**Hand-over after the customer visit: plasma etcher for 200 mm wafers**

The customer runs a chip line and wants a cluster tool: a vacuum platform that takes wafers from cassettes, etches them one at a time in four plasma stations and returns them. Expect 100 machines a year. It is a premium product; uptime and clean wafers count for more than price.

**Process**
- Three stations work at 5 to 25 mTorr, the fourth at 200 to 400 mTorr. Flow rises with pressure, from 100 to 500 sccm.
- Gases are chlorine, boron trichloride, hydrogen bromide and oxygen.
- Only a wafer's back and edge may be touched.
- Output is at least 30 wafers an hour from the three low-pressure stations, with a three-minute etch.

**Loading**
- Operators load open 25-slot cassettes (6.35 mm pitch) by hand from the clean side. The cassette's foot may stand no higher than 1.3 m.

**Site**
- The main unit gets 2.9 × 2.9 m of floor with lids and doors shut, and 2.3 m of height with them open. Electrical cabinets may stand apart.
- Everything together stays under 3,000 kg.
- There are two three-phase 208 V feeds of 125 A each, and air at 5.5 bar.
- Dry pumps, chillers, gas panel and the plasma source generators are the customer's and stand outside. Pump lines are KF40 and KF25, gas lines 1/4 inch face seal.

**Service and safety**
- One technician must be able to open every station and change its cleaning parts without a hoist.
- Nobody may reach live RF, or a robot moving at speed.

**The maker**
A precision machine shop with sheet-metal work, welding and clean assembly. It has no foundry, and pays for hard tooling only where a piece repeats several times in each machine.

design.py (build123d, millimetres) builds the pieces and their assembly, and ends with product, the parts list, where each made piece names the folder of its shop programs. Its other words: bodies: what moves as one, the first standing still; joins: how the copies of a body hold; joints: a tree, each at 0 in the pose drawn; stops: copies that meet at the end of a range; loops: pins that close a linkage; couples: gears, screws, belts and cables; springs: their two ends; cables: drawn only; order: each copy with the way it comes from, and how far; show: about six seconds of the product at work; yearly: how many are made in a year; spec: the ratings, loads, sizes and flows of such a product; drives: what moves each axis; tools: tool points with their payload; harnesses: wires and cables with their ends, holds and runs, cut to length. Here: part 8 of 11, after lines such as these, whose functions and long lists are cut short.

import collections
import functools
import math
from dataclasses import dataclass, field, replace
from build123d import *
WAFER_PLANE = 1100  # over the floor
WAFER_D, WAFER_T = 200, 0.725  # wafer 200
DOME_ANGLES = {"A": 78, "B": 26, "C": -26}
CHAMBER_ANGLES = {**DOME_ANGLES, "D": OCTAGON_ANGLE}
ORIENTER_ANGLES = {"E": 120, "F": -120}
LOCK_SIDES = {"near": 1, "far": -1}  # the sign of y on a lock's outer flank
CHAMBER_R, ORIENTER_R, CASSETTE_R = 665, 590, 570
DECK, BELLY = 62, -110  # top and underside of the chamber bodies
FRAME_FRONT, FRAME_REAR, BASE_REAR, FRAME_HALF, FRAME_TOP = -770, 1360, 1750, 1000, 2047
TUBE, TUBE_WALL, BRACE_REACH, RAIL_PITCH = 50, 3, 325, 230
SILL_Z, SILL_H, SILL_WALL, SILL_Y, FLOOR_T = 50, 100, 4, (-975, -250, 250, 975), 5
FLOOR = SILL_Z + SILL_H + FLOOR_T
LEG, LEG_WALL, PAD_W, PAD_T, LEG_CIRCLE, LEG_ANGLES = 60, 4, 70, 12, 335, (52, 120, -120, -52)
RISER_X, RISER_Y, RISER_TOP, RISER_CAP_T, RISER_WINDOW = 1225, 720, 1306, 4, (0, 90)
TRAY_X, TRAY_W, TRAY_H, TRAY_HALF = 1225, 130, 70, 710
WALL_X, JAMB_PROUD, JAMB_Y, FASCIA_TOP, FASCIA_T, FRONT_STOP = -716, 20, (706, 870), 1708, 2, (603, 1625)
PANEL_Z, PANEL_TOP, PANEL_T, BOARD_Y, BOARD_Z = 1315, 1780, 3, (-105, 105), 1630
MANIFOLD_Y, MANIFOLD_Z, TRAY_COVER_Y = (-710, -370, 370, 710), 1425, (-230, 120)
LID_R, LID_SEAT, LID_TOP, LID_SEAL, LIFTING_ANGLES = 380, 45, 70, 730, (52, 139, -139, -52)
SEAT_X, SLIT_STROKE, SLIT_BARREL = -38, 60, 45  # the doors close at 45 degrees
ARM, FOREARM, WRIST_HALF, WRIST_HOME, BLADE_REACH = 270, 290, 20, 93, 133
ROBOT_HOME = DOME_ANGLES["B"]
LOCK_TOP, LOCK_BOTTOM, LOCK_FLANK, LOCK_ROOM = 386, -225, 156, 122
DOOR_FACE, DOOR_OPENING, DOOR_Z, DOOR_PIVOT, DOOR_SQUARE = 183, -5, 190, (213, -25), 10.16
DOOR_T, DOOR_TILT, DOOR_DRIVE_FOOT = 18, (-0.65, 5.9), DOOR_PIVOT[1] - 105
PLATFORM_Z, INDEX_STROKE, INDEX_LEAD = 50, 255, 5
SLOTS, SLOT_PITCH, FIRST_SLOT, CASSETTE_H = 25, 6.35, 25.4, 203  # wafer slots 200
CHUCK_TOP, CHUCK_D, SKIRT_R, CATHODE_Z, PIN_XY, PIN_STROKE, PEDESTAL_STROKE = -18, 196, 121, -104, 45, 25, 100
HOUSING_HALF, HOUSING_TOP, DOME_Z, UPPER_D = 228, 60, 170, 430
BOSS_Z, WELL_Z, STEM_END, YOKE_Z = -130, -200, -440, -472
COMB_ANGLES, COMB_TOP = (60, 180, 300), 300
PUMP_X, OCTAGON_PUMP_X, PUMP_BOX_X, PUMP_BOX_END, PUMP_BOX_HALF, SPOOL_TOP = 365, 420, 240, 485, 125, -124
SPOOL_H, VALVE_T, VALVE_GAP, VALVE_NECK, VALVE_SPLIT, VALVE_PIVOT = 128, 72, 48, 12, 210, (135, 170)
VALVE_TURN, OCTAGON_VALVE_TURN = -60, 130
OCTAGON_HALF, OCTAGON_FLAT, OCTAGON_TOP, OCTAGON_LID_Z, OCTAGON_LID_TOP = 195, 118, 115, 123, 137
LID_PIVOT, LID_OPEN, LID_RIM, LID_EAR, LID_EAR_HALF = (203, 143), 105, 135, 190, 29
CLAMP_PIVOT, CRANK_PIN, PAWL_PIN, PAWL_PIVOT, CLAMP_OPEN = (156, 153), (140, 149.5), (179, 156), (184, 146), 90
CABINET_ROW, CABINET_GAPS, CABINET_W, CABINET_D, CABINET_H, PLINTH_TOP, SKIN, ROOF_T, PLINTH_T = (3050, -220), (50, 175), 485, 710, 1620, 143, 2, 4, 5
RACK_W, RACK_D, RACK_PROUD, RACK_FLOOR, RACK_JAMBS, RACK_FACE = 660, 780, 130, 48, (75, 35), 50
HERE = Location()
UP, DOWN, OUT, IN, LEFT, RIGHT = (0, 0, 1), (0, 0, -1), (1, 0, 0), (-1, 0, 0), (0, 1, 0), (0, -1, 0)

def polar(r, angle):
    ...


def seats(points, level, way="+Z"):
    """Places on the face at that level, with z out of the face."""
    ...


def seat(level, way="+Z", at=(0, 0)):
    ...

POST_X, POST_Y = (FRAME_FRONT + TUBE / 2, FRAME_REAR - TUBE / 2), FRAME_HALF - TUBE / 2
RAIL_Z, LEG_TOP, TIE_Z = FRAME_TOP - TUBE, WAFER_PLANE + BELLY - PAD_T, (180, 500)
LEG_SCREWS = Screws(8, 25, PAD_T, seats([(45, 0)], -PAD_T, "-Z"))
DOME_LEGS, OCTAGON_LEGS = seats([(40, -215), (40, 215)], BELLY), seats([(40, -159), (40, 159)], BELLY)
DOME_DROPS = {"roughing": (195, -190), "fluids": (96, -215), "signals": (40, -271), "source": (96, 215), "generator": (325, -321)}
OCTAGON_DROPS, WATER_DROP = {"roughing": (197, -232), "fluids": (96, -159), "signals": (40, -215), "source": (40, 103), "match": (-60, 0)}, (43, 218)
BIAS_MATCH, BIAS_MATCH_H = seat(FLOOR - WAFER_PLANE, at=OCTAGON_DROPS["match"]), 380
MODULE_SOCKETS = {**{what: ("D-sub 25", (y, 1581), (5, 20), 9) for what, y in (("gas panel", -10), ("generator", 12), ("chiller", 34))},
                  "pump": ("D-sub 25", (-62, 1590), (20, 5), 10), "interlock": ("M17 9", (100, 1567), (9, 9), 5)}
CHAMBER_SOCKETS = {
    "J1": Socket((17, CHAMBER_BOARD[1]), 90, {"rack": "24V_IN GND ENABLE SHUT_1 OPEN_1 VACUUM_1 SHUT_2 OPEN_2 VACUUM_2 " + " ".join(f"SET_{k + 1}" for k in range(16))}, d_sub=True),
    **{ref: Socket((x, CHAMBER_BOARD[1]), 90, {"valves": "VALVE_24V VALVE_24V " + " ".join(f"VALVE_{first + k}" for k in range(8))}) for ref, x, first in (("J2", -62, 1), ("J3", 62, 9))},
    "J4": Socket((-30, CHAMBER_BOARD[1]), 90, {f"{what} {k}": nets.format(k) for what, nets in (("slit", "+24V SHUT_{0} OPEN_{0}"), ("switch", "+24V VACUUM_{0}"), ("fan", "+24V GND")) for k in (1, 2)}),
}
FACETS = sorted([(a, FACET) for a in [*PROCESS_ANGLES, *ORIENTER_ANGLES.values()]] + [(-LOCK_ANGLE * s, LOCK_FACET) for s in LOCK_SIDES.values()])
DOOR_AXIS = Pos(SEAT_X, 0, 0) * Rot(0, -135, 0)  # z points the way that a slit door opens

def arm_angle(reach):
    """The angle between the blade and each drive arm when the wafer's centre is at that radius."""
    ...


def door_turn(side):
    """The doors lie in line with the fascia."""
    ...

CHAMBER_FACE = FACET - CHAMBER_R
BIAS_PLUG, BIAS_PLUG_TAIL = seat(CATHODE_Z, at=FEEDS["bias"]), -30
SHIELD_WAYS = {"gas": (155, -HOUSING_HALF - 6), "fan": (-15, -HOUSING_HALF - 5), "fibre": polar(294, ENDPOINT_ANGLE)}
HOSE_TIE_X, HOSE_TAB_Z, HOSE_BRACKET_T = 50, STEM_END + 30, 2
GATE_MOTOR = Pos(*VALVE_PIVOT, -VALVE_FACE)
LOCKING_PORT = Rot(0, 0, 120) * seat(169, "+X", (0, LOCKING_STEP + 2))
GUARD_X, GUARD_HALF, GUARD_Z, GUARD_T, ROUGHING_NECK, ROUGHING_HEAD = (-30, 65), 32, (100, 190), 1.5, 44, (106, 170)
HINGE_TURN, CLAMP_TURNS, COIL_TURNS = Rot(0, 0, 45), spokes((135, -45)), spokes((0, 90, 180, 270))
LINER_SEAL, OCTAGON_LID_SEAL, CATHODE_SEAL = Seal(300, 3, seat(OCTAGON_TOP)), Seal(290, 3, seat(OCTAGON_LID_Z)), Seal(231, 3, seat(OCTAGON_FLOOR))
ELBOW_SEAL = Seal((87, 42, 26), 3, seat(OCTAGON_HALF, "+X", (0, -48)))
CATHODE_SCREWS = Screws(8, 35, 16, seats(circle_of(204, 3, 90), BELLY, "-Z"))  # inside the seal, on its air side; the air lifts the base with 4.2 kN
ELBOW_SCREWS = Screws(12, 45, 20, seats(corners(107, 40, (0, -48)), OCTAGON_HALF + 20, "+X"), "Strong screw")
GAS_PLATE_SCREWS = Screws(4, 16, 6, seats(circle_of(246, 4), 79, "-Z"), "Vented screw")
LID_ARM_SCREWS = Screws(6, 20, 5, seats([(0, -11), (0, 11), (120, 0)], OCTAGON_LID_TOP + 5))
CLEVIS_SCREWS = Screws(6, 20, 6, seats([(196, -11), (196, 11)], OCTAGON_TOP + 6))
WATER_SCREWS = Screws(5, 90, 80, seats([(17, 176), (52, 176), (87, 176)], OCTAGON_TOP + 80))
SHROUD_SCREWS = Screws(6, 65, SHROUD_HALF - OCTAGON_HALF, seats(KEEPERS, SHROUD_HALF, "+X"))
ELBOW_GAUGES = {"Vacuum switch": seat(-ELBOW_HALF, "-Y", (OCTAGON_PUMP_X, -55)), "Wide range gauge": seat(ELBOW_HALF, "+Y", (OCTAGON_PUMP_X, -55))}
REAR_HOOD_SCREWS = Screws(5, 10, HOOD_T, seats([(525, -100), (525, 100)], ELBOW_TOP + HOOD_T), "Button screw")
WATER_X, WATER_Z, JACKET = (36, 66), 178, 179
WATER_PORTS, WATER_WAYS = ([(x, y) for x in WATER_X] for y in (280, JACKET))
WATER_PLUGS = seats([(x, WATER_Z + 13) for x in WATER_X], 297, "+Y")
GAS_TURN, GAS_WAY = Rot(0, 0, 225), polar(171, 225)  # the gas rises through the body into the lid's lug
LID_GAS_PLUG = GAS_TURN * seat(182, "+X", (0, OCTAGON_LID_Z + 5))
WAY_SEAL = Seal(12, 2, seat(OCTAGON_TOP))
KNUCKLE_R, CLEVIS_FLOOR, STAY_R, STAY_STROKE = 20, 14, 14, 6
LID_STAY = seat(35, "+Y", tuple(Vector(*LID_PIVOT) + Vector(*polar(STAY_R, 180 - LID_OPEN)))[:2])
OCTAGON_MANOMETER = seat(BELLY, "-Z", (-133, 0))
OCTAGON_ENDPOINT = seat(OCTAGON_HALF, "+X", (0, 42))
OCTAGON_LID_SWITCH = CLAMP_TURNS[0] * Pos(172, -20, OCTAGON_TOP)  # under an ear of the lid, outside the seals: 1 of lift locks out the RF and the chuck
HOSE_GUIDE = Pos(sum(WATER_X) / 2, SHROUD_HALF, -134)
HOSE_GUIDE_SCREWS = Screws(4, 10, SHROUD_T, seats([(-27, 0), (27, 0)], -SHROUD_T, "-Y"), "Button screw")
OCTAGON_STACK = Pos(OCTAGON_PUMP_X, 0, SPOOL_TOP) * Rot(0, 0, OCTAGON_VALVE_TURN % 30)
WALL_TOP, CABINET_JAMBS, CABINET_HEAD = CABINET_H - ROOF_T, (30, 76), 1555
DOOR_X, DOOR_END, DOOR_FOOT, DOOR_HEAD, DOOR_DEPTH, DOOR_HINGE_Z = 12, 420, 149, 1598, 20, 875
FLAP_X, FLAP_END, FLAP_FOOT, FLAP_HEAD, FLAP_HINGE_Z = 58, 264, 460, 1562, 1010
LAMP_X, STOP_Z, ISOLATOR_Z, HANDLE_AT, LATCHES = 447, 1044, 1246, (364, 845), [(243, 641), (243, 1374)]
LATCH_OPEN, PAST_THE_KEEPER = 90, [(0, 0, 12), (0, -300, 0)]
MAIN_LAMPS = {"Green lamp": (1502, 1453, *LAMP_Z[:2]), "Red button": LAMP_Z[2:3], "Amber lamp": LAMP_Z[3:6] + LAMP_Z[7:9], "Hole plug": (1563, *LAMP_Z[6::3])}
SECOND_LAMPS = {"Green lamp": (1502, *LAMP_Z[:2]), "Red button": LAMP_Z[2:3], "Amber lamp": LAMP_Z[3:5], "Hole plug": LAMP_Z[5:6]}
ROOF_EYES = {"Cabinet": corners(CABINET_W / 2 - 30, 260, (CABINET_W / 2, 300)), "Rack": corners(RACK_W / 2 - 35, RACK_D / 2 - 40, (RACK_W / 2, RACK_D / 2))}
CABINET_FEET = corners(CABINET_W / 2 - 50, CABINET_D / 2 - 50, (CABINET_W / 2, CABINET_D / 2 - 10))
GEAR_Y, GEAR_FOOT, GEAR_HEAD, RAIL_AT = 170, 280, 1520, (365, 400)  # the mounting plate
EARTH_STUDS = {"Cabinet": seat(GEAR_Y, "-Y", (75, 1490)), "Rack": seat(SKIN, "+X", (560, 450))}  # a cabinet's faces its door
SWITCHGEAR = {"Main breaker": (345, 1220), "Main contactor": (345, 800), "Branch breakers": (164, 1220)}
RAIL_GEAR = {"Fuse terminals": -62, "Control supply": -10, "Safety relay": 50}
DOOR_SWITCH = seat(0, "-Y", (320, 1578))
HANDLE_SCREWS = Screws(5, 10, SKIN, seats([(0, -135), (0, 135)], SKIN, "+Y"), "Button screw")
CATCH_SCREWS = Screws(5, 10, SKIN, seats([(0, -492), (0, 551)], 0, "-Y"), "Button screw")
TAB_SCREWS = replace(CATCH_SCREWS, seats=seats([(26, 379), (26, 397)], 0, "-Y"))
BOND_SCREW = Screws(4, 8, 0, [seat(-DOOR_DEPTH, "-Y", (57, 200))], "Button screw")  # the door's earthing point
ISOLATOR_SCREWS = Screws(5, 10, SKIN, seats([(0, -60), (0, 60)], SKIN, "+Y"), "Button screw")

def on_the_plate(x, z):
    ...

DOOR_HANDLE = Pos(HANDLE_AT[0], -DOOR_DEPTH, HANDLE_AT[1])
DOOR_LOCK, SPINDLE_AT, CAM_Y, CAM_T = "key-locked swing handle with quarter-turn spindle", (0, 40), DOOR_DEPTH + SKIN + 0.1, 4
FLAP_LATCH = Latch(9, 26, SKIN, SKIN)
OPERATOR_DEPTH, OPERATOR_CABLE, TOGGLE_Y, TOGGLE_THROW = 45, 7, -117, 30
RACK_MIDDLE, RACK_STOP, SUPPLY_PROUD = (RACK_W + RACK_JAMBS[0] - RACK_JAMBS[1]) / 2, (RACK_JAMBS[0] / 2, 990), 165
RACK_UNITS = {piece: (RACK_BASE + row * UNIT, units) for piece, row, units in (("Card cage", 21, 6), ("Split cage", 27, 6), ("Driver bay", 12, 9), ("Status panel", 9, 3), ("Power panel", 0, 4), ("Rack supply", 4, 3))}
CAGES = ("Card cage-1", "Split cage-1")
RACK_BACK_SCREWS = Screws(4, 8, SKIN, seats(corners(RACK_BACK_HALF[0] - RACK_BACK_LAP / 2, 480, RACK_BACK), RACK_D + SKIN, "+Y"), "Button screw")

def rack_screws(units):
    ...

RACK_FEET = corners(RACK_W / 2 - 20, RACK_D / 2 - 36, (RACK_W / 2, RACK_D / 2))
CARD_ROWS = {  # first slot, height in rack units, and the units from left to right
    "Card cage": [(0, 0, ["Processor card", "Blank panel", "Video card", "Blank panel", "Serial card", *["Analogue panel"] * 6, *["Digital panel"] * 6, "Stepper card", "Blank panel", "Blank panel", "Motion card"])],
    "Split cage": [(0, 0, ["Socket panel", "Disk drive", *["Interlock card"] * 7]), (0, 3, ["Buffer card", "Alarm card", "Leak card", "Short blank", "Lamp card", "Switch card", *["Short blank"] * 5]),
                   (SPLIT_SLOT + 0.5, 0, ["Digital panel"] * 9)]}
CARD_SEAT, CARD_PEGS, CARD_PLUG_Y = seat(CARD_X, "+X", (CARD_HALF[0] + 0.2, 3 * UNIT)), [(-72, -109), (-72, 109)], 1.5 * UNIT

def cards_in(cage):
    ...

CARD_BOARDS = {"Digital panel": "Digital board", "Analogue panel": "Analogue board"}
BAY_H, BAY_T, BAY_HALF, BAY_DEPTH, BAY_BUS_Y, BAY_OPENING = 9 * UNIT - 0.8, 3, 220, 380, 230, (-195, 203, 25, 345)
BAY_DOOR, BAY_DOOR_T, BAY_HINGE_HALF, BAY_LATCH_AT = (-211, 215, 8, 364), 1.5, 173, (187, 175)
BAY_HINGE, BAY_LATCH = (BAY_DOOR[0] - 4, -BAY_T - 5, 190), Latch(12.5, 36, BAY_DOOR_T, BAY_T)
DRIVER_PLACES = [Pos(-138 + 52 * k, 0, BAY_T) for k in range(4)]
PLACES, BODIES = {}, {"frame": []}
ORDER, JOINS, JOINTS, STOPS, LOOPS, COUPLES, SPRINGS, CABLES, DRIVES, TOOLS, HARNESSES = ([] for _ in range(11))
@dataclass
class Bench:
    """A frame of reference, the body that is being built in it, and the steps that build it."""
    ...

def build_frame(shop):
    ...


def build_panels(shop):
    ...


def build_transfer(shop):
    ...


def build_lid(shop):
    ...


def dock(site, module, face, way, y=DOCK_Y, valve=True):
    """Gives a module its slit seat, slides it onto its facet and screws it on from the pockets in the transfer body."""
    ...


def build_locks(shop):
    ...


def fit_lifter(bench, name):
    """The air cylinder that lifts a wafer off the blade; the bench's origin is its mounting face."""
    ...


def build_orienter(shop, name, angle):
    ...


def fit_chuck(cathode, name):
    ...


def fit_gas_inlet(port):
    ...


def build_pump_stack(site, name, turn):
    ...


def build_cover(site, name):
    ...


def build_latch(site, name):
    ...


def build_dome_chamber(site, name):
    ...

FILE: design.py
def build_lid_clamp(site, k, plate):
    lid, handle, link, pawl = (site.on(body) for body in ("lid D", f"lid clamp {k}", f"clamp link {k}", f"clamp pawl {k}"))
    base, lever, bar, nose = (bench.copy(f"Lid clamp {piece}") for bench, piece in ((lid, "base"), (handle, "lever"), (link, "link"), (pawl, "pawl")))
    site.step([base, lever, bar, nose])
    keeper = site.put("Lid clamp keeper")
    pin = lambda at: (at[0], 0, at[1])
    lid.joint(handle.body, "hinge", handle.body, pin(CLAMP_PIVOT), LEFT, (0, CLAMP_OPEN), [(lever, plate), (lever, base)], holds_by=[nose, keeper])
    handle.joint(link.body, "hinge", link.body, pin(CRANK_PIN), LEFT)
    lid.joint(pawl.body, "hinge", pawl.body, pin(PAWL_PIVOT), LEFT)
    LOOPS.append({"between": [link.body, pawl.body], "at": site.point(*pin(PAWL_PIN)), "axis": site.way(LEFT)})


def build_octagon_chamber(site):
    chamber = site.aside("chamber D")
    body = chamber.put("Octagon body")
    chamber.put("Jacket cover", way=DOWN, stir=body)
    chamber.put("Lid switch", OCTAGON_LID_SWITCH, DOWN)
    fit_gas_inlet(chamber.at(seat(BELLY, "-Z", GAS_WAY)))
    chamber.seal(WAY_SEAL, seats(WATER_WAYS, 0))
    chamber.seal(WAY_SEAL, seat(0, at=GAS_WAY), rests=body)
    chamber.seal(CATHODE_SEAL)
    chamber.put("Cathode base")
    chamber.screw(CATHODE_SCREWS)
    chamber.put("Bias plug", BIAS_PLUG, DOWN)
    fit_lifter(chamber.at(seat(CATHODE_Z)), "pins D")
    fit_chuck(chamber, "D")
    chamber.seal(LINER_SEAL)
    liner = chamber.put("Liner", rests=body)
    chamber.seal(OCTAGON_LID_SEAL, rests=liner)
    hinge = chamber.at(HINGE_TURN)
    clevis = hinge.put("Lid clevis")
    hinge.screw(CLEVIS_SCREWS)
    lid = chamber.on("lid D").aside("lid D")
    plate = lid.put("Octagon lid")
    lid.put("Gas plate", way=DOWN)
    lid.screw(GAS_PLATE_SCREWS)
    lid.put("Port plug", LID_GAS_PLUG)
    arm = lid.put("Lid arm", HINGE_TURN)
    lid.screw(LID_ARM_SCREWS.at(HINGE_TURN))
    chamber.fit(lid)
    hinge.put("Lid pin", seat(35, "-Y", LID_PIVOT), press=clevis)
    stay = hinge.unit("Lid stay", "Lid stay pin", "lid stay", LID_STAY, travel=40)
    unclamped = {"lid clamp 1": CLAMP_OPEN, "lid clamp 2": CLAMP_OPEN}
    hinge.joint("lid D", "hinge", "lid D", (LID_PIVOT[0], 0, LID_PIVOT[1]), LEFT, (0, LID_OPEN), [(plate, liner), (arm, clevis)], holds_by=[stay[1], arm], after=unclamped)
    for k, turn in enumerate(CLAMP_TURNS, 1):
        build_lid_clamp(chamber.at(turn), k, plate)
    hinge.at(LID_STAY).joint("lid stay", "slide", "lid stay", (0, 0, 0), DOWN, (0, STAY_STROKE), [stay, stay], holds_by=stay, after={**unclamped, "lid D": LID_OPEN})
    for k, turn in enumerate(COIL_TURNS):
        side = chamber.at(turn)
        side.put("Field coil", seat(OCTAGON_HALF, "+X"))
        side.put("Coil keeper", seat(OCTAGON_HALF, "+X"))
        if k == 1:
            guided = chamber.aside("shroud with hose guide")
            guided.put("Side shroud", turn)
            guided.put("Hose guide", HOSE_GUIDE, LEFT)
            guided.screw(HOSE_GUIDE_SCREWS.at(HOSE_GUIDE))
            side.fit(guided, OUT)
        else:
            side.put("Side shroud" if k % 2 else "End shroud", way=OUT)
        side.screw(SHROUD_SCREWS)
    chamber.put("Water manifold")
    chamber.screw(WATER_SCREWS)
    chamber.put("Port plug", WATER_PLUGS)
    chamber.put("Water coupling", seats(WATER_PORTS, WATER_Z, "-Z"), travel=100)
    chamber.put("Endpoint window", OCTAGON_ENDPOINT)
    chamber.seal(ELBOW_SEAL)
    chamber.put("Pump elbow", way=OUT)
    chamber.screw_singly(ELBOW_SCREWS, lambda spot: [(13, 0, 0), (0, math.copysign(37, spot.Y), 0), (400, 0, 0)])
    for gauge, place in ELBOW_GAUGES.items():
        chamber.put(gauge, place)
    dock(site, chamber, CHAMBER_FACE, [(80, 0, 0), (0, 0, 400), (900, 0, 0)])
    site.screw_singly(LEG_SCREWS.at(OCTAGON_LEGS), lambda spot: [(0, 0, -60), (600, 0, 0)])
    build_pump_stack(site.at(OCTAGON_STACK), "D", OCTAGON_VALVE_TURN - OCTAGON_VALVE_TURN % 30)
    site.put("Octagon manometer", OCTAGON_MANOMETER, travel=100)
    site.put("Bias match", BIAS_MATCH, [(0, 0, 10), (-30, 0, 0), (0, -900, 0)])
    site.put("Rear hood", travel=400)
    site.screw(REAR_HOOD_SCREWS)


def build_case(case, kind, floor, sides, inner, eyes):
    """The welded shell of a cabinet."""
    base = case.put(floor)
    left = case.put(sides[0], weld=base)
    walls = [left, case.put(sides[1], weld=[base, left])]
    plate = case.put(*inner, UP, CABINET_H, weld=walls)
    case.put("Earth stud", EARTH_STUDS[kind], weld=plate if kind == "Cabinet" else left)
    roof = case.aside(f"{case.name} roof")
    roof.put(f"{kind} roof", weld=walls)
    roof.put("Eye bolt", seats(eyes, CABINET_H))
    roof.put("Eye nut", seats(eyes, WALL_TOP, "-Z"))
    case.fit(roof)
    return walls


def fit_stop(case, at, wall):
    case.put("Stop guard", seat(0, "-Y", at), glue=wall)
    case.put("Stop button", seat(0, "-Y", at), snap=wall)


def fit_latch(bench, piece, latch, name, panel):
    """A lever latch at the bench's origin; gives its lever."""
    pair = bench.unit(piece, f"{piece} lever", name, way=RIGHT)
    JOINS.append([pair[0], panel, "snap"])
    bench.joint(name, "hinge", name, (0, *latch.pivot), OUT, (0, LATCH_OPEN), [pair, pair], holds_by=pair)
    return pair[1]


def hang(bench, pieces, body, at, fixed, moving, **more):
    """Welds on a hinge."""
    hinge = bench.unit(*pieces, body, Pos(*at), RIGHT)
    JOINS.extend([[hinge[0], fixed, "weld"], [hinge[1], moving, "weld"]])
    bench.joint(body, "hinge", body, at, DOWN, (0, 90), [(moving, fixed), hinge], **more)


def flap_latches(name):
    return {f"{name} flap latch {k}": LATCH_OPEN for k in (1, 2)}


def build_power_cabinet(site, name, lamps, eyes):
    case, door_body, flap_body, lever = site.aside(f"{name} cabinet"), f"{name} door", f"{name} flap", f"{name} door lever"
    left, right = build_case(case, "Cabinet", "Cabinet plinth", ("Cabinet hinge side", f"{name.capitalize()} lamp side"), ("Mounting plate", HERE), eyes)
    case.put("Cabinet foot", seats(CABINET_FEET, 0), DOWN, 120)
    case.put("Door switch", DOOR_SWITCH)
    case.put("Cable entry", snap=f"Cabinet roof-{len(PLACES['Cabinet roof'])}")
    past_the_jamb = lambda shift: [(0, -10, 0), (-shift, 0, 0), (0, -300, 0)]
    for piece, at in SWITCHGEAR.items():
        if piece != "Main breaker":
            case.put(piece, on_the_plate(*at), past_the_jamb(8))
    breaker = case.at(on_the_plate(*SWITCHGEAR["Main breaker"]))
    toggle = breaker.unit("Main breaker", "Breaker slide", f"{name} breaker", way=past_the_jamb(8))
    breaker.joint(f"{name} breaker", "slide", f"{name} breaker", (0, TOGGLE_Y, 12), DOWN, (0, TOGGLE_THROW), [toggle, toggle])
    rail = case.put("Terminal rail", on_the_plate(*RAIL_AT), past_the_jamb(100))
    for piece, x in reversed(RAIL_GEAR.items()):
        case.put(piece, on_the_plate(*RAIL_AT) * Pos(x, 0), past_the_jamb(max(1, 11 + x)), snap=rail)
    switch = case.at(Pos(LAMP_X, 0, ISOLATOR_Z))
    pair = switch.unit("Isolator base", "Isolator lever", f"{name} isolator", way=RIGHT)
    switch.step([switch.copy(ISOLATOR_SCREWS.piece(), s) for s in ISOLATOR_SCREWS.seats], [(0, 12, 0), (-150, 0, 0), (0, -200, 0)])
    switch.joint(f"{name} isolator", "hinge", f"{name} isolator", (0, -27, 0), OUT, (0, 180), [pair, pair], holds_by=pair)
    route = [(switch, (0, OPERATOR_DEPTH, 0), LEFT), (switch, (0, 110, -70), DOWN), (breaker, (55, TOGGLE_Y, -115), IN), (breaker, (0, TOGGLE_Y, -TOGGLE_THROW - 20), UP)]
    CABLES.append({"d": OPERATOR_CABLE, "finish": "black plastic", "through": [
        [f"{name} isolator", switch.point(0, -16, 0), switch.way(LEFT)],
        *[["frame", bench.point(*at), bench.way(way)] for bench, at, way in route],
        [f"{name} breaker", breaker.point(0, TOGGLE_Y, 0), UP]]})
    COUPLES.append({"follows": f"{name} breaker", "drive": f"{name} isolator", "ratio": TOGGLE_THROW / 180, "cable": True})
    leaf = case.on(door_body).aside(door_body)
    door = leaf.put("Cabinet door")
    leaf.put("Dead front", way=LEFT, weld=door)
    cover = leaf.on(flap_body).aside(flap_body)
    flap = cover.put("Breaker flap", Pos(0, -DOOR_DEPTH))
    pawls = [fit_latch(cover.at(Pos(x, -DOOR_DEPTH - SKIN, z)), "Flap latch", FLAP_LATCH, latch, flap) for latch, (x, z) in zip(flap_latches(name), LATCHES)]
    leaf.fit(cover, PAST_THE_KEEPER)
    hinge = ("Hinge pin leaf", "Hinge leaf")
    hang(leaf, hinge, flap_body, (FLAP_X - 4, -DOOR_DEPTH - 5, FLAP_HINGE_Z), door, flap, holds_by=[pawls[0], door], after=flap_latches(name))
    handle = leaf.at(DOOR_HANDLE)
    lock = handle.unit("Door handle", "Door lever", lever, way=RIGHT)
    handle.screw(HANDLE_SCREWS)
    handle.put("Door catch", way=LEFT)
    handle.screw(CATCH_SCREWS)
    handle.screw(TAB_SCREWS)
    leaf.screw(BOND_SCREW)
    handle.joint(lever, "hinge", lever, (0, -6, SPINDLE_AT[1]), LEFT, (0, 90), [lock, lock], holds_by=lock)
    case.fit(leaf, RIGHT)
    case.on(lever).put("Door cam", DOOR_HANDLE, [(0, 12, 0), (0, 0, -690), (-110, 360, 0), (0, 0, -160), (0, 600, 0)])
    hang(case, hinge, door_body, (DOOR_X - 4, -5, DOOR_HINGE_Z), left, door, holds_by="hand", after={lever: 90})
    for piece, heights in lamps.items():
        case.put(piece, seats([(LAMP_X, z) for z in heights], 0, "-Y"), snap=right)
    fit_stop(case, (LAMP_X, STOP_Z), right)
    site.fit(case, RIGHT, 900)

def build_driver_bay(site):
    bay = site.aside("driver bay")
    tray = bay.put("Driver bay")
    bay.put("Driver supply", travel=420)
    bay.put("Stepper driver", DRIVER_PLACES, travel=420)
    leaf = bay.on("driver door").aside("driver door")
    door = leaf.put("Driver door", seat(-BAY_T, "-Y"), RIGHT)
    pawl = fit_latch(leaf.at(Pos(BAY_LATCH_AT[0], -BAY_T - BAY_DOOR_T, BAY_LATCH_AT[1])), "Bay latch", BAY_LATCH, "driver latch", door)
    bay.fit(leaf, PAST_THE_KEEPER)
    hang(bay, ("Bay pin leaf", "Bay hinge leaf"), leaf.body, BAY_HINGE, tray, door, holds_by=[pawl, tray], after={"driver latch": LATCH_OPEN})
    site.fit(bay, RIGHT, 500)
    site.screw(rack_screws(9))


def fill_cage(cage, name):
    for piece, place in cards_in(name):
        if piece in CARD_BOARDS:
            unit = cage.at(place).aside(f"card {len(PLACES.get(piece, [])) + 1} of {CARD_BOARDS[piece].lower()}s")
            unit.put(CARD_BOARDS[piece], CARD_SEAT, travel=30, snap=unit.put(piece))
            cage.fit(unit, RIGHT, 200)
        else:
            cage.put(piece, place, RIGHT, 200)


def build_rack(site):
    case = site.aside("control rack")
    left, _ = build_case(case, "Rack", "Rack floor", ("Rack left side", "Rack right side"), ("Rack frame", Pos(RACK_MIDDLE, RACK_FACE)), ROOF_EYES["Rack"][1::2])
    case.put("Rack foot", seats(RACK_FEET, 0), DOWN, 60, weld="Rack floor-1")
    fit_stop(case, RACK_STOP, left)
    face = case.at(Pos(RACK_MIDDLE, RACK_FACE))
    for piece, (z, _) in RACK_UNITS.items():
        if piece == "Driver bay":
            build_driver_bay(face.at(seat(z)))
        else:
            face.put(piece, seat(z), RIGHT, 500)
        if piece in CARD_ROWS:
            fill_cage(face.at(seat(z)), piece)
    site.fit(case, RIGHT, 900)


def build_cabinets(shop):
    row = shop.at(Pos(*CABINET_ROW) * Rot(0, 0, 90))
    rack = row.at(Pos(0, -RACK_PROUD))
    build_rack(rack)
    build_power_cabinet(row.at(Pos(RACK_W + CABINET_GAPS[0], 0)), "main", MAIN_LAMPS, ROOF_EYES["Cabinet"])
    build_power_cabinet(row.at(Pos(RACK_W + CABINET_W + sum(CABINET_GAPS), 0)), "second", SECOND_LAMPS, ROOF_EYES["Cabinet"][2:])
    rack.put("Rack back", way=LEFT, travel=100)
    rack.screw(RACK_BACK_SCREWS)


def chamber_site(name):
    return Bench(seat(WAFER_PLANE) * Rot(0, 0, CHAMBER_ANGLES[name]) * Pos(CHAMBER_R, 0), ORDER)


def lay_out():
    floor = Bench(HERE, ORDER)
    plane = floor.at(seat(WAFER_PLANE))
    domes = {name: chamber_site(name) for name in DOME_ANGLES}
    build_frame(floor)
    build_transfer(plane)
    for name, site in domes.items():
        build_dome_chamber(site, name)
    build_octagon_chamber(chamber_site("D"))
    for name, angle in ORIENTER_ANGLES.items():
        build_orienter(plane, name, angle)
    build_locks(plane)
    build_lid(plane)
    for name, site in domes.items():
        build_cover(site, name)
        build_latch(site, name)
    build_panels(floor)
    build_cabinets(floor)


def robot_at(angle, reach=WRIST_HOME + BLADE_REACH):
    """The joint values that put the wafer's centre at that angle and radius."""
    closing = arm_angle(WRIST_HOME + BLADE_REACH) - arm_angle(reach)
    return {"robot swing": angle - ROBOT_HOME + closing, "robot reach": 2 * closing}


def index_at(slot):
    """The indexer's travel that brings a slot, counted from 1, to the wafer plane."""
    return PLATFORM_Z + FIRST_SLOT + (slot - 1) * SLOT_PITCH - WAFER_T / 2


def frame_of(copy):
    piece, number = copy.rsplit("-", 1)
    return Bench(PLACES[piece][int(number) - 1])


def copy_at(piece, place):
    return next(f"{piece}-{k}" for k, other in enumerate(PLACES[piece], 1) if (other.position - place.position).length < 1)


def driver_of(joint):
    return next(entry["by"][0] for entry in DRIVES if entry["joint"] == joint)


def on_the_actuator(*at):
    """A point of a pendulum valve, measured from its actuator's face."""
    return Bench(GATE_MOTOR).point(*at)


def mate(copy, standard, at, axis):
    return [copy, standard, frame_of(copy).point(*at), frame_of(copy).way(axis)]


# ---------------------------------------------------------------- harnesses
COLOURS = "white brown green yellow grey pink blue red black violet".split()  # DIN 47100
MAINS_COLOURS = {"L1": "black", "L2": "red", "L3": "blue", "N": "white", "PE": "green-yellow"}
PHASES, ENCODER = "A+ A- B+ B-", "24V 0V A B"


@dataclass
class Loom:
    """A harness. lead: how far its runs go straight on from an end or a hold before they turn."""

    name: str
    lead: float
    after: str = ""
    ends: dict = field(default_factory=dict)
    holds: dict = field(default_factory=dict)
    runs: list = field(default_factory=list)
    cables: list = field(default_factory=list)
    wires: list = field(default_factory=list)

    def __post_init__(self):
        HARNESSES.append({key: value for key, value in vars(self).items() if key != "lead" and value != ""})
        self.plugs, self.pins = {}, collections.Counter()

    def plug(self, key, board, sockets, ref, **more):
        socket, place = sockets[ref], frame_of(board)
        self.ends[key] = {"board": board, "ref": ref, "out": place.way((*polar(1, socket.facing), 0)), **more}
        self.plugs[key] = {**self.ends[key], "at": place.point(*socket.spot(-40 if socket.d_sub else -8, 0), 5)}
        return key

    def end(self, key, copy, by, at, out, **more):
        """at and out are in the copy's own coordinates, as they are for a hold."""
        self.ends[key] = {"on": copy, "by": by, "at": frame_of(copy).point(*at), "out": frame_of(copy).way(out), **more}
        return key

    def open_end(self, key, at, out, **more):
        self.ends[key] = {"by": "open", "at": list(at), "out": list(out), **more}
        return key

    def hold(self, key, copy, at, along, by="glue", **more):
        """by: a glued tie mount, a tie round the copy, the copy's own grip, or None for a loose breakout."""
        fixing = {"tie": copy} if by == "tie" else {"by": copy} if by == "grip" else {"by": by, "on": copy} if by else {}
        self.holds[key] = {**fixing, "at": frame_of(copy).point(*at), "along": frame_of(copy).way(along), **more}
        return key

    def run(self, start, *via, slack=0.01, **more):
        """Ends and holds by their keys, and points between; each free length is cut to its way."""
        def stub(key, sense):
            node = self.plugs.get(key) or self.ends.get(key) or self.holds[key]
            way = Vector(node["out"]) if key in self.ends else Vector(node["along"]) * sense
            return [Vector(node["at"]), Vector(node["at"]) + way * self.lead][::sense]

        steps, points = [start], []
        for step in via:
            if not isinstance(step, str):
                points.append(list(step))
                continue
            way = [*stub(steps[-1], 1), *map(Vector, points), *stub(step, -1)]
            steps += [math.ceil((1 + slack) * sum((b - a).length for a, b in zip(way, way[1:]))), *points, step]
            points = []
        self.runs.append({"via": steps, **more})

    def cable(self, kind, d, start, end, nets="", amps=None):
        """Its cores take the next free pins at each end. A cable without nets comes ready-made."""
        cores = []
        for k, net in enumerate(nets.split()):
            self.pins.update([start, end])
            cores.append([net, str(self.pins[start]), str(self.pins[end]), MAINS_COLOURS.get(net, COLOURS[k % len(COLOURS)]), amps])
        kind = kind.format(len(cores))
        self.cables.append({"kind": kind, "d": d, "from": start, "to": end, **({"cores": cores} if cores else {"amps": amps} if amps else {})})

    def tie_down(self, name, drop, clear):
        """Two ties on the face of a chamber's leg that looks toward one of its holes in the floor, and the way through that hole."""
        x, y = drop_of(name, drop)
        leg = leg_of(name, y)
        face = (Vector(chamber_site(name).point(x, y, FLOOR - WAFER_PLANE)) - Vector(frame_of(leg).point(0, 0))).rotate(Axis.Z, -CHAMBER_ANGLES[name]).normalized()
        ties = [self.hold(f"leg {z}", leg, tuple(face * (LEG / 2 + clear) + (0, 0, z)), DOWN, "tie") for z in TIE_Z[::-1]]
        return *ties, *(chamber_site(name).point(x, y, z - WAFER_PLANE) for z in (FLOOR + 10, 0))


def nets_of(owner, nets):
    return " ".join(f"{owner} {net}".upper().replace(" ", "_") for net in nets.split())


def stop_nets(k):
    """Both channels in and out of a button in the stop circuit, counted from 0."""
    return f"STOP_A{k} STOP_A{k + 1} STOP_B{k} STOP_B{k + 1}"


def leg_of(name, side):
    return f"Leg-{len(LEG_ANGLES) + 2 * list(CHAMBER_ANGLES).index(name) + 1 + (side > 0)}"


def drop_of(name, drop):
    return (DOME_DROPS if name in DOME_ANGLES else OCTAGON_DROPS)[drop]


def wire_lid(name, socket, entry, branches):
    """Four wafer sensors on one socket. Each branch runs round the hub ring by (angle of a hold, angle of the sensor that it feeds)."""
    loom, angles = Loom(f"{name} lid sensors", 14), [a for a, _ in FACETS]
    loom.end("socket", socket, "M23 26", (-52, 0, 27), IN, on="Transfer lid-1", drawn=socket)
    loom.run("socket", loom.hold("entry", "Transfer lid-1", (*polar(185, entry), LID_TOP + 5), (*polar(-1, entry), 0)), cover="braid")
    for branch in branches:
        last = "entry"
        for at, angle in branch:
            if at is not None:
                onward = at + math.copysign(90, math.sin(math.radians(angle - at)))
                loom.run(last, last := loom.hold(f"ring {at}", "Hub ring-1", (*polar(123, at), 14), (*polar(1, onward), 0)), cover="braid")
            k = angles.index(angle) + 1
            loom.run(last, loom.end(f"sensor {k}", f"Wafer sensor-{k}", "KK 4", (-95, 0, 24), IN, drawn=f"Sensor plug-{k}", keyed="label"))
            loom.cable("3x0.14 cable", 3, "socket", f"sensor {k}", f"+24V GND WAFER_{k}", 0.04)
    return loom


def wire_upper_motor(loom):
    """Its cable stands up in a loop, so that the lid can rise over the motor."""
    loom.end("motor", driver_of("robot reach"), "lead", (0, 43, 194), UP)
    loop = [(*polar(r, angle), WAFER_PLANE + z) for r, angle, z in ((125, 160, 110), (120, 150, 225), (85, 135, 285), (50, 100, 255))]
    loom.run("ring 180", *loop, "motor")
    loom.cable("{}x0.34 robot cable", 6.5, "socket", "motor", nets_of("robot reach", f"1 2 3 4 5 {ENCODER}"), 1.4)


def wire_water(k):
    """Coolant for the octagonal chamber; it goes on through the floor to the chiller."""
    loom, site, x = Loom(f"Water hose {k}", 50), chamber_site("D"), WATER_PORTS[k - 1][0]
    loom.end("chamber", f"Water coupling-{k}", "fitting", (0, 0, 84), UP)
    loom.open_end("chiller", site.point(x - 8, WATER_DROP[1], -WAFER_PLANE), UP)
    loom.run("chamber", site.point(*WATER_PORTS[k - 1], HOSE_GUIDE.position.Z - 10), loom.hold("leg", leg_of("D", 1), (x - 48, LEG / 2 + 8.5, 300), DOWN), "chiller")
    loom.cable("blue PU hose 16x11", 16, "chamber", "chiller")


def wire_stop():
    """From the frame's and the front's stop buttons up the brace, round the top of the frame and down a rear post to the rack's interlock cards."""
    loom, clear = Loom("Stop circuit", 30), TUBE / 2 + 7
    button, rail, bracket = frame_of("Stop button-1"), frame_of("End rail-1"), frame_of("Cable bracket-1")
    loom.end("button", "Stop button-1", "lead", (0, 0, -40), DOWN)
    ties = [loom.hold(f"brace {x}", "Corner brace-2", (x, clear, 0), OUT) for x in (-70, 110)]
    ties += [loom.hold(f"rail {x}", "End rail-1", (x, -clear, -12), IN) for x in range(500, -900, -325)]
    ties += [rail.point(-900, -clear - 10, 0), *(loom.hold(f"side {x}", "Side rail-2", (x, -clear, 0), IN) for x in range(880, -900, -345))]
    ties += [(POST_X[1] - 70, 50 - POST_Y, z) for z in (RAIL_Z - 20, RAIL_Z - 330)]
    ties += [loom.hold(f"post {z}", "Rear post-2", (0, clear, z), DOWN) for z in range(1400, 100, -400)]
    way = [*(loom.hold(f"floor {x}", "Floor plate-1", (x, clear - POST_Y, FLOOR_T + 7), OUT) for x in (1450, 1700)), (BASE_REAR + 40, -930, FLOOR), (BASE_REAR + 200, -750, 7), (BASE_REAR + 450, -60, 7), *into_the_rack(-135, "Split cage-1", 60)]
    loom.run("button", button.point(-10, 35, -85), button.point(-25, 75, -50), button.point(-45, 100, 25), (WALL_X + 25, 865, 1745), ties[0])
    loom.run(loom.end("front", "Stop button-2", "lead", (0, 0, -40), DOWN), *bracket.points((85, -10, -25), (70, -20, -70)), loom.hold("bracket", "Cable bracket-1", (53.5, 30, -66), LEFT),
             *bracket.points((60, 130, -50), (55, 215, 70)), ties[0])
    loom.run(*ties, *way, loom.end("rack", "Split cage-1", "Mini-Fit 2x6", (-135, 200, 60), LEFT, keyed="label"), cover="ties")
    loom.cable("grey {}x0.5 cable", 6, "button", "rack", "STOP_A1 STOP_A2 STOP_B1 STOP_B2", 0.5)
    loom.cable("{}x0.5 cable", 6, "front", "rack", "STOP_A0 STOP_A1 STOP_B0 STOP_B1", 0.5)
    loom.run(loom.end("dump", "Dump valve-1", "lead", (-40, -12, -28), DOWN), (POST_X[1] - 10, 90 - POST_Y, PANEL_Z - 40), "post 1000")
    loom.cable("{}x0.25 cable", 4, "dump", "rack", nets_of("dump", "+ - VENTED_1 VENTED_2"), 0.2)


def down_the_riser(side, lane):
    """Points in the top of a riser."""
    return [(RISER_X + 10, side * (RISER_Y + 28 + 36 * lane), RISER_TOP + z) for z in (40, -100)]


def into_the_rack(x, unit=None, z=0):
    """Points under the rack's plinth and up its back, to a height on a unit."""
    rack = frame_of("Rack frame-1")
    return [rack.point(x, 580, 16), rack.point(x, 495, 130), rack.point(x, 510, 400), *([frame_of(unit).point(x, 450, z - 90)] if unit else [])]


def under_the_floor(loom, y, clear):
    """From the slot in the floor plate to its rear edge."""
    return [(60, y, 130), *(loom.hold(f"under {x}", "Floor plate-1", (x, y, -clear), OUT) for x in range(300, 1500, 275)), (BASE_REAR - 60, y, 15)]


def along_the_tray(loom, side, lane, clear, *spots):
    """Tie mounts on the tray's floor, on the way out to a riser."""
    return [loom.hold(f"tray {y}", "Cable tray-1", (lane, side * y, 2 + clear), (0, side, 0)) for y in spots]


def wire_panel(side):
    """Two pilot manifolds on a chamber board, and the board's cable along the tray, down the riser and under the base to its card cage."""
    k = 1 + (side > 0)
    for number, y in enumerate(MANIFOLD_Y, 1):
        if y * side > 0:
            loom, inner = Loom(f"Pilot valves {number}", 40, f"Chamber board-{k}"), abs(y) < 500
            loom.end("valves", f"Pilot manifold-{number}", "lead", (-38, -side * 45, 34), UP)
            ref = "J3" if inner == (side > 0) else "J2"
            loom.plug("board", f"Chamber board-{k}", CHAMBER_SOCKETS, ref, keyed="label")
            way = [(FRAME_REAR - 55, y - side * 75, MANIFOLD_Z + 100), (FRAME_REAR - 55, side * 220, MANIFOLD_Z + 60)]
            if not inner:
                way = [(FRAME_REAR - 38, side * 200, MANIFOLD_Z + 5), (FRAME_REAR - 38, side * 265, MANIFOLD_Z - 50), *along_the_tray(loom, side, 105, 4.5, 370, 510),
                       (FRAME_REAR - 30, side * 580, RISER_TOP + 60), (FRAME_REAR - 45, side * 610, MANIFOLD_Z + 85)]
            loom.run(*(["valves", *way, "board"] if inner else ["board", *way, "valves"]))
            loom.cable("grey {}x0.25 control cable", 8, "board", "valves", CHAMBER_SOCKETS[ref].cables["valves"], 0.2)
    loom = Loom(f"Signals {k}", 50)
    x = -50 + side * 65
    loom.plug("board", f"Chamber board-{k}", CHAMBER_SOCKETS, "J1")
    loom.end("cards", CAGES[k - 1], "D-sub 25", (x, 200, 130), LEFT, keyed="label")
    tray = [(FRAME_REAR - 55, side * 190, MANIFOLD_Z - 5), (FRAME_REAR - 72, side * 265, MANIFOLD_Z - 40), (TRAY_X + 60, side * 440, RISER_TOP + 13),
            *along_the_tray(loom, side, 60, 6, 590), (TRAY_X + 30, side * 690, RISER_TOP + 50)]
    way = [(RISER_X - 10, side * RISER_Y, FLOOR), (RISER_X + 120, side * 660, 15), (BASE_REAR + 200, 80 + side * 200, 12), *into_the_rack(x, CAGES[k - 1], 130)]
    loom.run("board", *tray, *down_the_riser(side, 0), *way, "cards")
    loom.cable("grey {}x0.25 control cable", 11, "board", "cards", CHAMBER_SOCKETS["J1"].cables["rack"], 0.2)


def wire_modules(side):
    """The chambers' gas panels, generators, chillers and pumps stand outside: their cables are plugged at the modules, and go down a riser and through the floor."""
    loom, boards = Loom(f"Remote cables {1 + (side > 0)}", 40), (3, 4) if side > 0 else (2, 1)
    head = loom.hold("riser", "Floor plate-1", (RISER_X - 24, side * (RISER_Y + 45), RISER_TOP - FLOOR - 20), DOWN, None)
    tray = along_the_tray(loom, side, 36, 14, 480, 610)
    loom.run(*tray, (TRAY_X + 28, side * 700, RISER_TOP + 75), (RISER_X - 12, side * (RISER_Y + 35), RISER_TOP + 85), head, cover="ties")
    loom.run(head, (RISER_X - 15, side * (RISER_Y + 15), FLOOR), loom.open_end("remote", (RISER_X - 15, side * (RISER_Y + 15), 0), UP, fitted_in_place=True), slack=0.002, cover="ties")
    for k, join in zip(boards, (tray[0], head)):
        for what, (kind, (y, z), (u, v), d) in MODULE_SOCKETS.items():
            end = loom.end(f"{what} {k}", f"Interface board-{k}", kind, (-4, y, z), IN, row=LEFT if u > v else UP, keyed="label")
            aim = side * (400 if join != head else RISER_Y + 45)
            loom.run(end, (TRAY_X + 12, MANIFOLD_Y[k - 1] + y, z - 60), (TRAY_X + 28 - 48 * (join == head), aim, MANIFOLD_Z - 15), join)
            loom.cable(f"{'grey ' * (d > 5)}control cable", d, end, "remote", amps=0.2)
    if side > 0:
        loom.run(loom.end("strip", "Terminal strip-1", "ferrule", (-16, 71, -22), DOWN), (FRAME_REAR - 35, 865, 1600), (TRAY_X + 5, 800, MANIFOLD_Z + 30), head)
        loom.cable("red {}x1.5 cable", 6.5, "strip", "remote", "REMOTE_24V REMOTE_0V", 4)


def wire_air_supply():
    """All the air comes up one riser and through the dump valve, and goes on from manifold to manifold."""
    loom = Loom("Air supply", 30)
    loom.open_end("mains", (RISER_X + 15, -RISER_Y - 10, 0), UP)
    loom.run("mains", (RISER_X + 15, -RISER_Y - 10, FLOOR + 50), *down_the_riser(-1, -0.35)[::-1], (RISER_X + 40, -RISER_Y - 110, MANIFOLD_Z - 45), (RISER_X + 55, -RISER_Y - 185, MANIFOLD_Z - 15),
             loom.end("valve", "Dump valve-1", "fitting", (-11, -25, 0), RIGHT))
    loom.cable("blue PU hose 8x5", 8, "mains", "valve")
    for k, (left, right) in enumerate(zip(MANIFOLD_Y, MANIFOLD_Y[1:]), 1):
        loom, way = Loom(f"Air link {k}", 35), [(FRAME_REAR - 75, (left + right) / 2, MANIFOLD_Z)]
        if left < 0 < right:  # it passes under the tray's cover
            way = [(FRAME_REAR - 65, -280, MANIFOLD_Z - 20), (FRAME_REAR - 50, -255, MANIFOLD_Z - 70), *along_the_tray(loom, 1, 88, 4.5, -150, 50), (FRAME_REAR - 55, 145, MANIFOLD_Z - 75),
                   loom.hold("panel", "Interface panel-1", (-4.5, 215, MANIFOLD_Z - 5), (0, 0.8, 0.6)), (FRAME_REAR - 45, 255, MANIFOLD_Z + 18)]
        loom.run(loom.end("from", f"Pilot manifold-{k}", "fitting", (-22, 78, 12), IN), *way, loom.end("to", f"Pilot manifold-{k + 1}", "fitting", (-22, -78, 12), IN))
        loom.cable("red PU hose 8x5", 8, "from", "to")


def wire_lid_interlock():
    """From the transfer lid's switch down a leg and under the base to the interlock cards, and from these to the safe-torque-off input of the robot's drivers."""
    loom, lane = Loom("Lid interlock", 25), 64
    loom.end("switch", "Lid switch-1", "lead", (0, 0, -42), DOWN)
    loom.end("cage", "Split cage-1", "Mini-Fit 2x4", (lane, 200, 60), LEFT, keyed="label")
    ties = [loom.hold(f"leg {z}", "Leg-4", (-LEG / 2 - 2.5, 0, z), DOWN, "tie") for z in TIE_Z[::-1]]
    loom.run("switch", frame_of("Lid switch-1").point(0, 0, -300), frame_of("Leg-4").point(-45, 60, 600), *ties, (160, -160, FLOOR + 20), (90, -45, FLOOR + 15), *under_the_floor(loom, -35, 2.5), *into_the_rack(lane, "Split cage-1", 60), "cage")
    loom.run("cage", loom.end("drivers", "Driver supply-1", "Mini-Fit 2x2", (lane + 35, 380, 360), LEFT, keyed="label"), slack=0.08)
    loom.cable("{}x0.25 cable", 4, "switch", "cage", nets_of("lid", "24V 0V 1 2"), 0.05)
    loom.cable("{}x0.25 cable", 4, "cage", "drivers", nets_of("torque off", "A1 A2 B1 B2"), 0.05)


def manifolds_of(side):
    """Outer and inner."""
    return [f"Pilot manifold-{k}" for k in ((4, 3) if side > 0 else (1, 2))]


FLOOR_WAYS = {"A": [(520, 45), (570, 57)], "B": [(500, 25), (560, 8)], "C": [(540, -42)], "D": [(490, -50), (500, -85)]}  # radius and angle


def wire_air(side, lock, orienter, chambers, legs):
    """One side's air hoses and chamber switches: from its manifolds and board down the riser and over the floor."""
    loom, clear, front, (outer, inner) = Loom(f"Air {lock}", 30, "@interface panel"), LEG / 2 + 11, frame_of(legs[1]), manifolds_of(side)
    head = loom.hold("riser", "Floor plate-1", (RISER_X + 10, side * (RISER_Y + 64), RISER_TOP - FLOOR + 40), DOWN, None)
    loom.run(loom.end("valves", outer, "fitting", (-55, side * 35, 0), IN, pitch=5, row=LEFT), head)
    loom.run(loom.end("more valves", inner, "fitting", (-55, side * 35, 0), IN, pitch=5, row=LEFT), (RISER_X + 10, side * 480, MANIFOLD_Z - 15), (RISER_X + 5, side * 730, MANIFOLD_Z - 15), head, cover="ties")
    loom.run(loom.plug("board", f"Chamber board-{1 + (side > 0)}", CHAMBER_SOCKETS, "J4"), (FRAME_REAR - 45, side * 190, MANIFOLD_Z + 5), (FRAME_REAR - 58, side * 265, MANIFOLD_Z - 40),
             *along_the_tray(loom, side, 76, 6, 380, 560), (RISER_X + 45, side * 700, MANIFOLD_Z - 50), (RISER_X + 18, side * (RISER_Y + 50), MANIFOLD_Z - 15), head, cover="ties")
    floor = [loom.hold(f"floor {x}", "Floor plate-1", (x, side * y, FLOOR_T + 11), (*polar(-1, side * turn), 0)) for x, y, turn in ((1050, 600, 40), (800, 450, 25), (480, 320, 22))]
    low, high = (loom.hold(f"leg {z}", legs[0], (0, -side * clear, z), UP, "tie") for z in TIE_Z)
    loom.run(head, (RISER_X, side * (RISER_Y + 35), FLOOR + 170), (RISER_X - 50, side * (RISER_Y + 20), FLOOR + 80), *floor, low, high, cover="ties")
    behind = (*polar(270, side * LEG_ANGLES[0]), FLOOR + 590)
    ahead = loom.hold("front leg", legs[1], (4 - clear, 0, TIE_Z[1]), UP, "tie")
    loom.run(high, behind, (*polar(270, side * 105), FLOOR + 440), ahead, cover="ties")

    def feed(copy, start, at, out, *via, source="valves", hoses=1, colour="", **more):
        loom.run(start, *via, loom.end(copy.lower(), copy, "fitting", at, out, **more))
        for _ in range(hoses):
            loom.cable(f"{colour}PU hose 4x2.5", 4, source, copy.lower())

    port = Bench(DOOR_AXIS)
    for name in (*chambers, lock):
        feed(driver_of(f"slit {name}"), ahead if name == lock else high, port.point(-SLIT_BARREL, 0, 260), port.way(IN), *[behind] * (name in "AD"), hoses=2)
    for k, name in enumerate(chambers, 1):
        loom.run(high, *[behind] * (name in "AD"), loom.end(f"slit {name}", driver_of(f"slit {name}"), "lead", port.point(-SLIT_BARREL, 0, 225), port.way(IN)))
        loom.cable("{}x0.14 cable", 3, "board", f"slit {name}", CHAMBER_SOCKETS["J4"].cables[f"slit {k}"], 0.02)
    for name in chambers:
        site, way = chamber_site(name), [(*polar(410, side * LEG_ANGLES[0]), FLOOR + 260)] * (name in "AD")
        if name in DOME_ANGLES:
            bracket = f"Hose bracket-{list(DOME_ANGLES).index(name) + 1}"
            way += [site.point(-200, 0, STEM_END + 130), loom.hold(f"stem {name}", bracket, (-HOSE_TIE_X, 0, HOSE_TAB_Z + 2.2), OUT, "tie"), site.point(0, 0, STEM_END + 70)]
        feed(driver_of(f"pins {name}"), low, (0, 0, -85), DOWN, *way, after=driver_of(f"pins {name}"))
    posts = {name: loom.hold(f"chamber {name}", leg_of(name, -1), (-LEG / 2 - 4.5, 0, TIE_Z[1]), UP, "tie") for name in chambers}
    for k, name in enumerate(chambers, 1):
        site, number, dome = chamber_site(name), list(CHAMBER_ANGLES).index(name) + 1, name in DOME_ANGLES
        loom.run(floor[-1], *[(*polar(r, angle), FLOOR + 12) for r, angle in FLOOR_WAYS[name]], frame_of(leg_of(name, -1)).point(-75, 0, 150), posts[name], cover="ties")
        way = site.points((0, -265, -340), (200, -315, -230)) if dome else site.points((0, -205, -350), (80, -205, -280), (150, -170, -230), (390, -150, -190), (420, -185, -120))
        loom.run(posts[name], *way, loom.end(f"switch {name}", f"Vacuum switch-{number}", "lead", (0, -19, 60), RIGHT))
        loom.cable("{}x0.14 cable", 3, "board", f"switch {name}", CHAMBER_SOCKETS["J4"].cables[f"switch {k}"], 0.02)
        feed(f"Valve guard-{number}", posts[name], (0, -GUARD_HALF, 125), RIGHT, way[0], frame_of(f"Valve guard-{number}").point(-50, -90, 150), source="more valves", colour="yellow ")
        way = site.points((10, -165, -390) if dome else (10, -110, -385))
        if dome:
            way += [loom.hold(f"valve {name}", f"Valve body-{number}", (*polar(180, -90 - VALVE_TURN), -VALVE_T / 2 - 2.2), (*polar(1, -VALVE_TURN), 0)), site.point(480, -130, -370)]
        feed(driver_of(f"gate {name}"), posts[name], on_the_actuator(0, -28.5 if dome else 28.5, -25), RIGHT if dome else LEFT, *way, source="more valves", colour="yellow ")
    for k, name in enumerate([name for name in chambers if name in DOME_ANGLES], 1):
        site, number = chamber_site(name), list(CHAMBER_ANGLES).index(name) + 1
        x, y = SHIELD_WAYS["fan"]
        way = [site.point(x, -240, -150), loom.hold(f"housing {name}", f"Lower housing-{number}", (x, -HOUSING_HALF - 2, 20), UP), site.point(x, y, 75),
               loom.hold(f"clamp {name}", f"Dome clamp-{number}", (*polar(UPPER_D / 2 + 2, 255), DOME_Z + 11), UP), site.point(-50, -190, 290)]
        loom.run(posts[name], *way, loom.end(f"fan {name}", f"Dome fan-{number}", "JST XH 2", (-35, -60, COMB_TOP + 15), RIGHT, after=f"Dome fan-{number}", fitted_in_place=True))
        loom.cable("{}x0.25 screened cable", 3.5, "board", f"fan {name}", CHAMBER_SOCKETS["J4"].cables[f"fan {k}"], 0.25)
    feed(driver_of(f"hoop {orienter}"), ahead, (0, 0, -85), DOWN, front.point(-50, -side * 50, 630), front.point(100, -side * 55, 670))
    body, flank_y, face = f"{lock.capitalize()} lock body-1", LOCK_SIDES[lock] * (LOCK_FLANK - 10), Bench(door_turn(LOCK_SIDES[lock]))
    aside = front.point(-50, side * 60, 630)
    feed(driver_of(f"lock door {lock}"), ahead, (DOOR_PIVOT[0], 0, DOOR_DRIVE_FOOT), DOWN, aside,
         loom.hold("under lock", body, (60, flank_y, LOCK_BOTTOM - 4), OUT), frame_of(body).point(*face.point(DOOR_FACE + 20, LOCK_SIDES[lock] * 130, LOCK_BOTTOM - 15)),
         loom.hold("lock front", body, face.point(DOOR_FACE + 4, LOCK_SIDES[lock] * 70, -205), face.way((0, -LOCK_SIDES[lock], 0))), hoses=2)
    number = 2 + list(LOCK_SIDES).index(lock)
    for kind, at in (("Isolation", (0, 70, 60)), ("Vent", (0, 46, 28))):
        feed(f"{kind} valve-{number}", ahead, at, LEFT, aside, source="more valves")
        if (kind == "Isolation") == (side > 0):
            feed(f"{kind} valve-1", high, at, LEFT, (*polar(110, side * 70), FLOOR + 720), source="more valves")


def wire_locking_ring(name, number):
    """The gate's air goes on from its lift to the locking ring."""
    loom, body = Loom(f"Locking air {name}", 25, f"Turbo pump-{number}"), f"Valve body-{number}"
    loom.end("lift", body, "fitting", on_the_actuator(-28.5, 0, -25), IN)
    loom.end("ring", body, "fitting", tuple(LOCKING_PORT.position), Bench(LOCKING_PORT).way(UP))
    loom.run("lift", *frame_of(body).points((10, 195, -65), (-75, 195, -25)), "ring")
    loom.cable("yellow PU hose 4x2.5", 4, "lift", "ring")


def wire_services():
    """Roughing and nitrogen lines of the transfer chamber and both locks, down through the floor."""
    for k in (1, 2, 3):
        loom, valve, vent = Loom(f"Roughing line {k}", 40), f"Isolation valve-{k}", f"Vent valve-{k}"
        loom.run(loom.end("valve", valve, "fitting", (0, 0, 110), UP), loom.open_end("pump", (*frame_of(valve).point(0, 0)[:2], 0), UP), slack=0)
        loom.cable("grey stainless bellows hose 32x25", 32, "valve", "pump")
        loom, drop = Loom(f"Nitrogen line {k}", 40), frame_of(vent).point(0, 0) if k == 1 else frame_of(valve).point(0, -30)
        loom.run(loom.end("valve", vent, "fitting", (0, 0, 63), UP), loom.open_end("mains", (*drop[:2], 0), UP), slack=0.002)
        loom.cable("grey stainless braided hose 10x6", 10, "valve", "mains")

def wire_motors():
    """From the rack's driver bay, under the base and up through its middle to the motors."""
    loom, clear = Loom("Motors", 45), LEG / 2 + 6
    loom.end("drivers", "Driver supply-1", "heavy-duty 64", (-50, 380, 200), LEFT)
    hub = loom.hold("hub", "Floor plate-1", (-40, 0, 110), DOWN, None)
    loom.run(hub, *under_the_floor(loom, 40, 15), *into_the_rack(-50), frame_of("Driver supply-1").point(-50, 590, 120), "drivers", cover="braid")

    def branch(leg, *motors):
        tie = loom.hold(leg.lower(), leg, (-clear, 0, TIE_Z[0]), DOWN, "tie")
        loom.run(tie, hub)
        for joint, at, out, amps, *via in motors:
            loom.run(loom.end(joint, driver_of(joint), "lead", at, out), *via[::-1], tie)
            nets = f"1 2 3 4 5 {ENCODER}" if joint == "robot swing" else PHASES + " BRAKE+ BRAKE-" * joint.startswith(("index", "pedestal"))
            loom.cable(f"{{}}x{0.75 if amps > 1.5 else 0.34} screened cable", 7, "drivers", joint, nets_of(joint, nets), amps)

    for name in DOME_ANGLES:
        site = chamber_site(name)
        branch(leg_of(name, -1), (f"pedestal {name}", (0, -33, YOKE_Z - 120), RIGHT, 5),
               (f"gate {name}", on_the_actuator(0, 0, -140), DOWN, 1.7, site.point(30, -160, -660), site.point(PUMP_X, -185, -660), site.point(560, -90, -620)))
    branch(leg_of("D", -1), ("gate D", on_the_actuator(0, 0, -140), DOWN, 1.7, chamber_site("D").point(30, -100, -580), chamber_site("D").point(170, -70, -550)))
    branch("Leg-1", ("robot swing", (0, 55, 180), LEFT, 1.4))
    for leg, orienter, lock in (("Leg-2", "E", "far"), ("Leg-3", "F", "near")):
        branch(leg, (f"spindle {orienter}", (0, 0, -85), DOWN, 1, frame_of(leg).point(-10, 50, 400), frame_of(leg).point(150, 40, 560)),
               (f"index {lock}", (-28.5, 0, -40), IN, 2, frame_of(leg).point(-20, -LOCK_SIDES[lock] * 70, 270)))
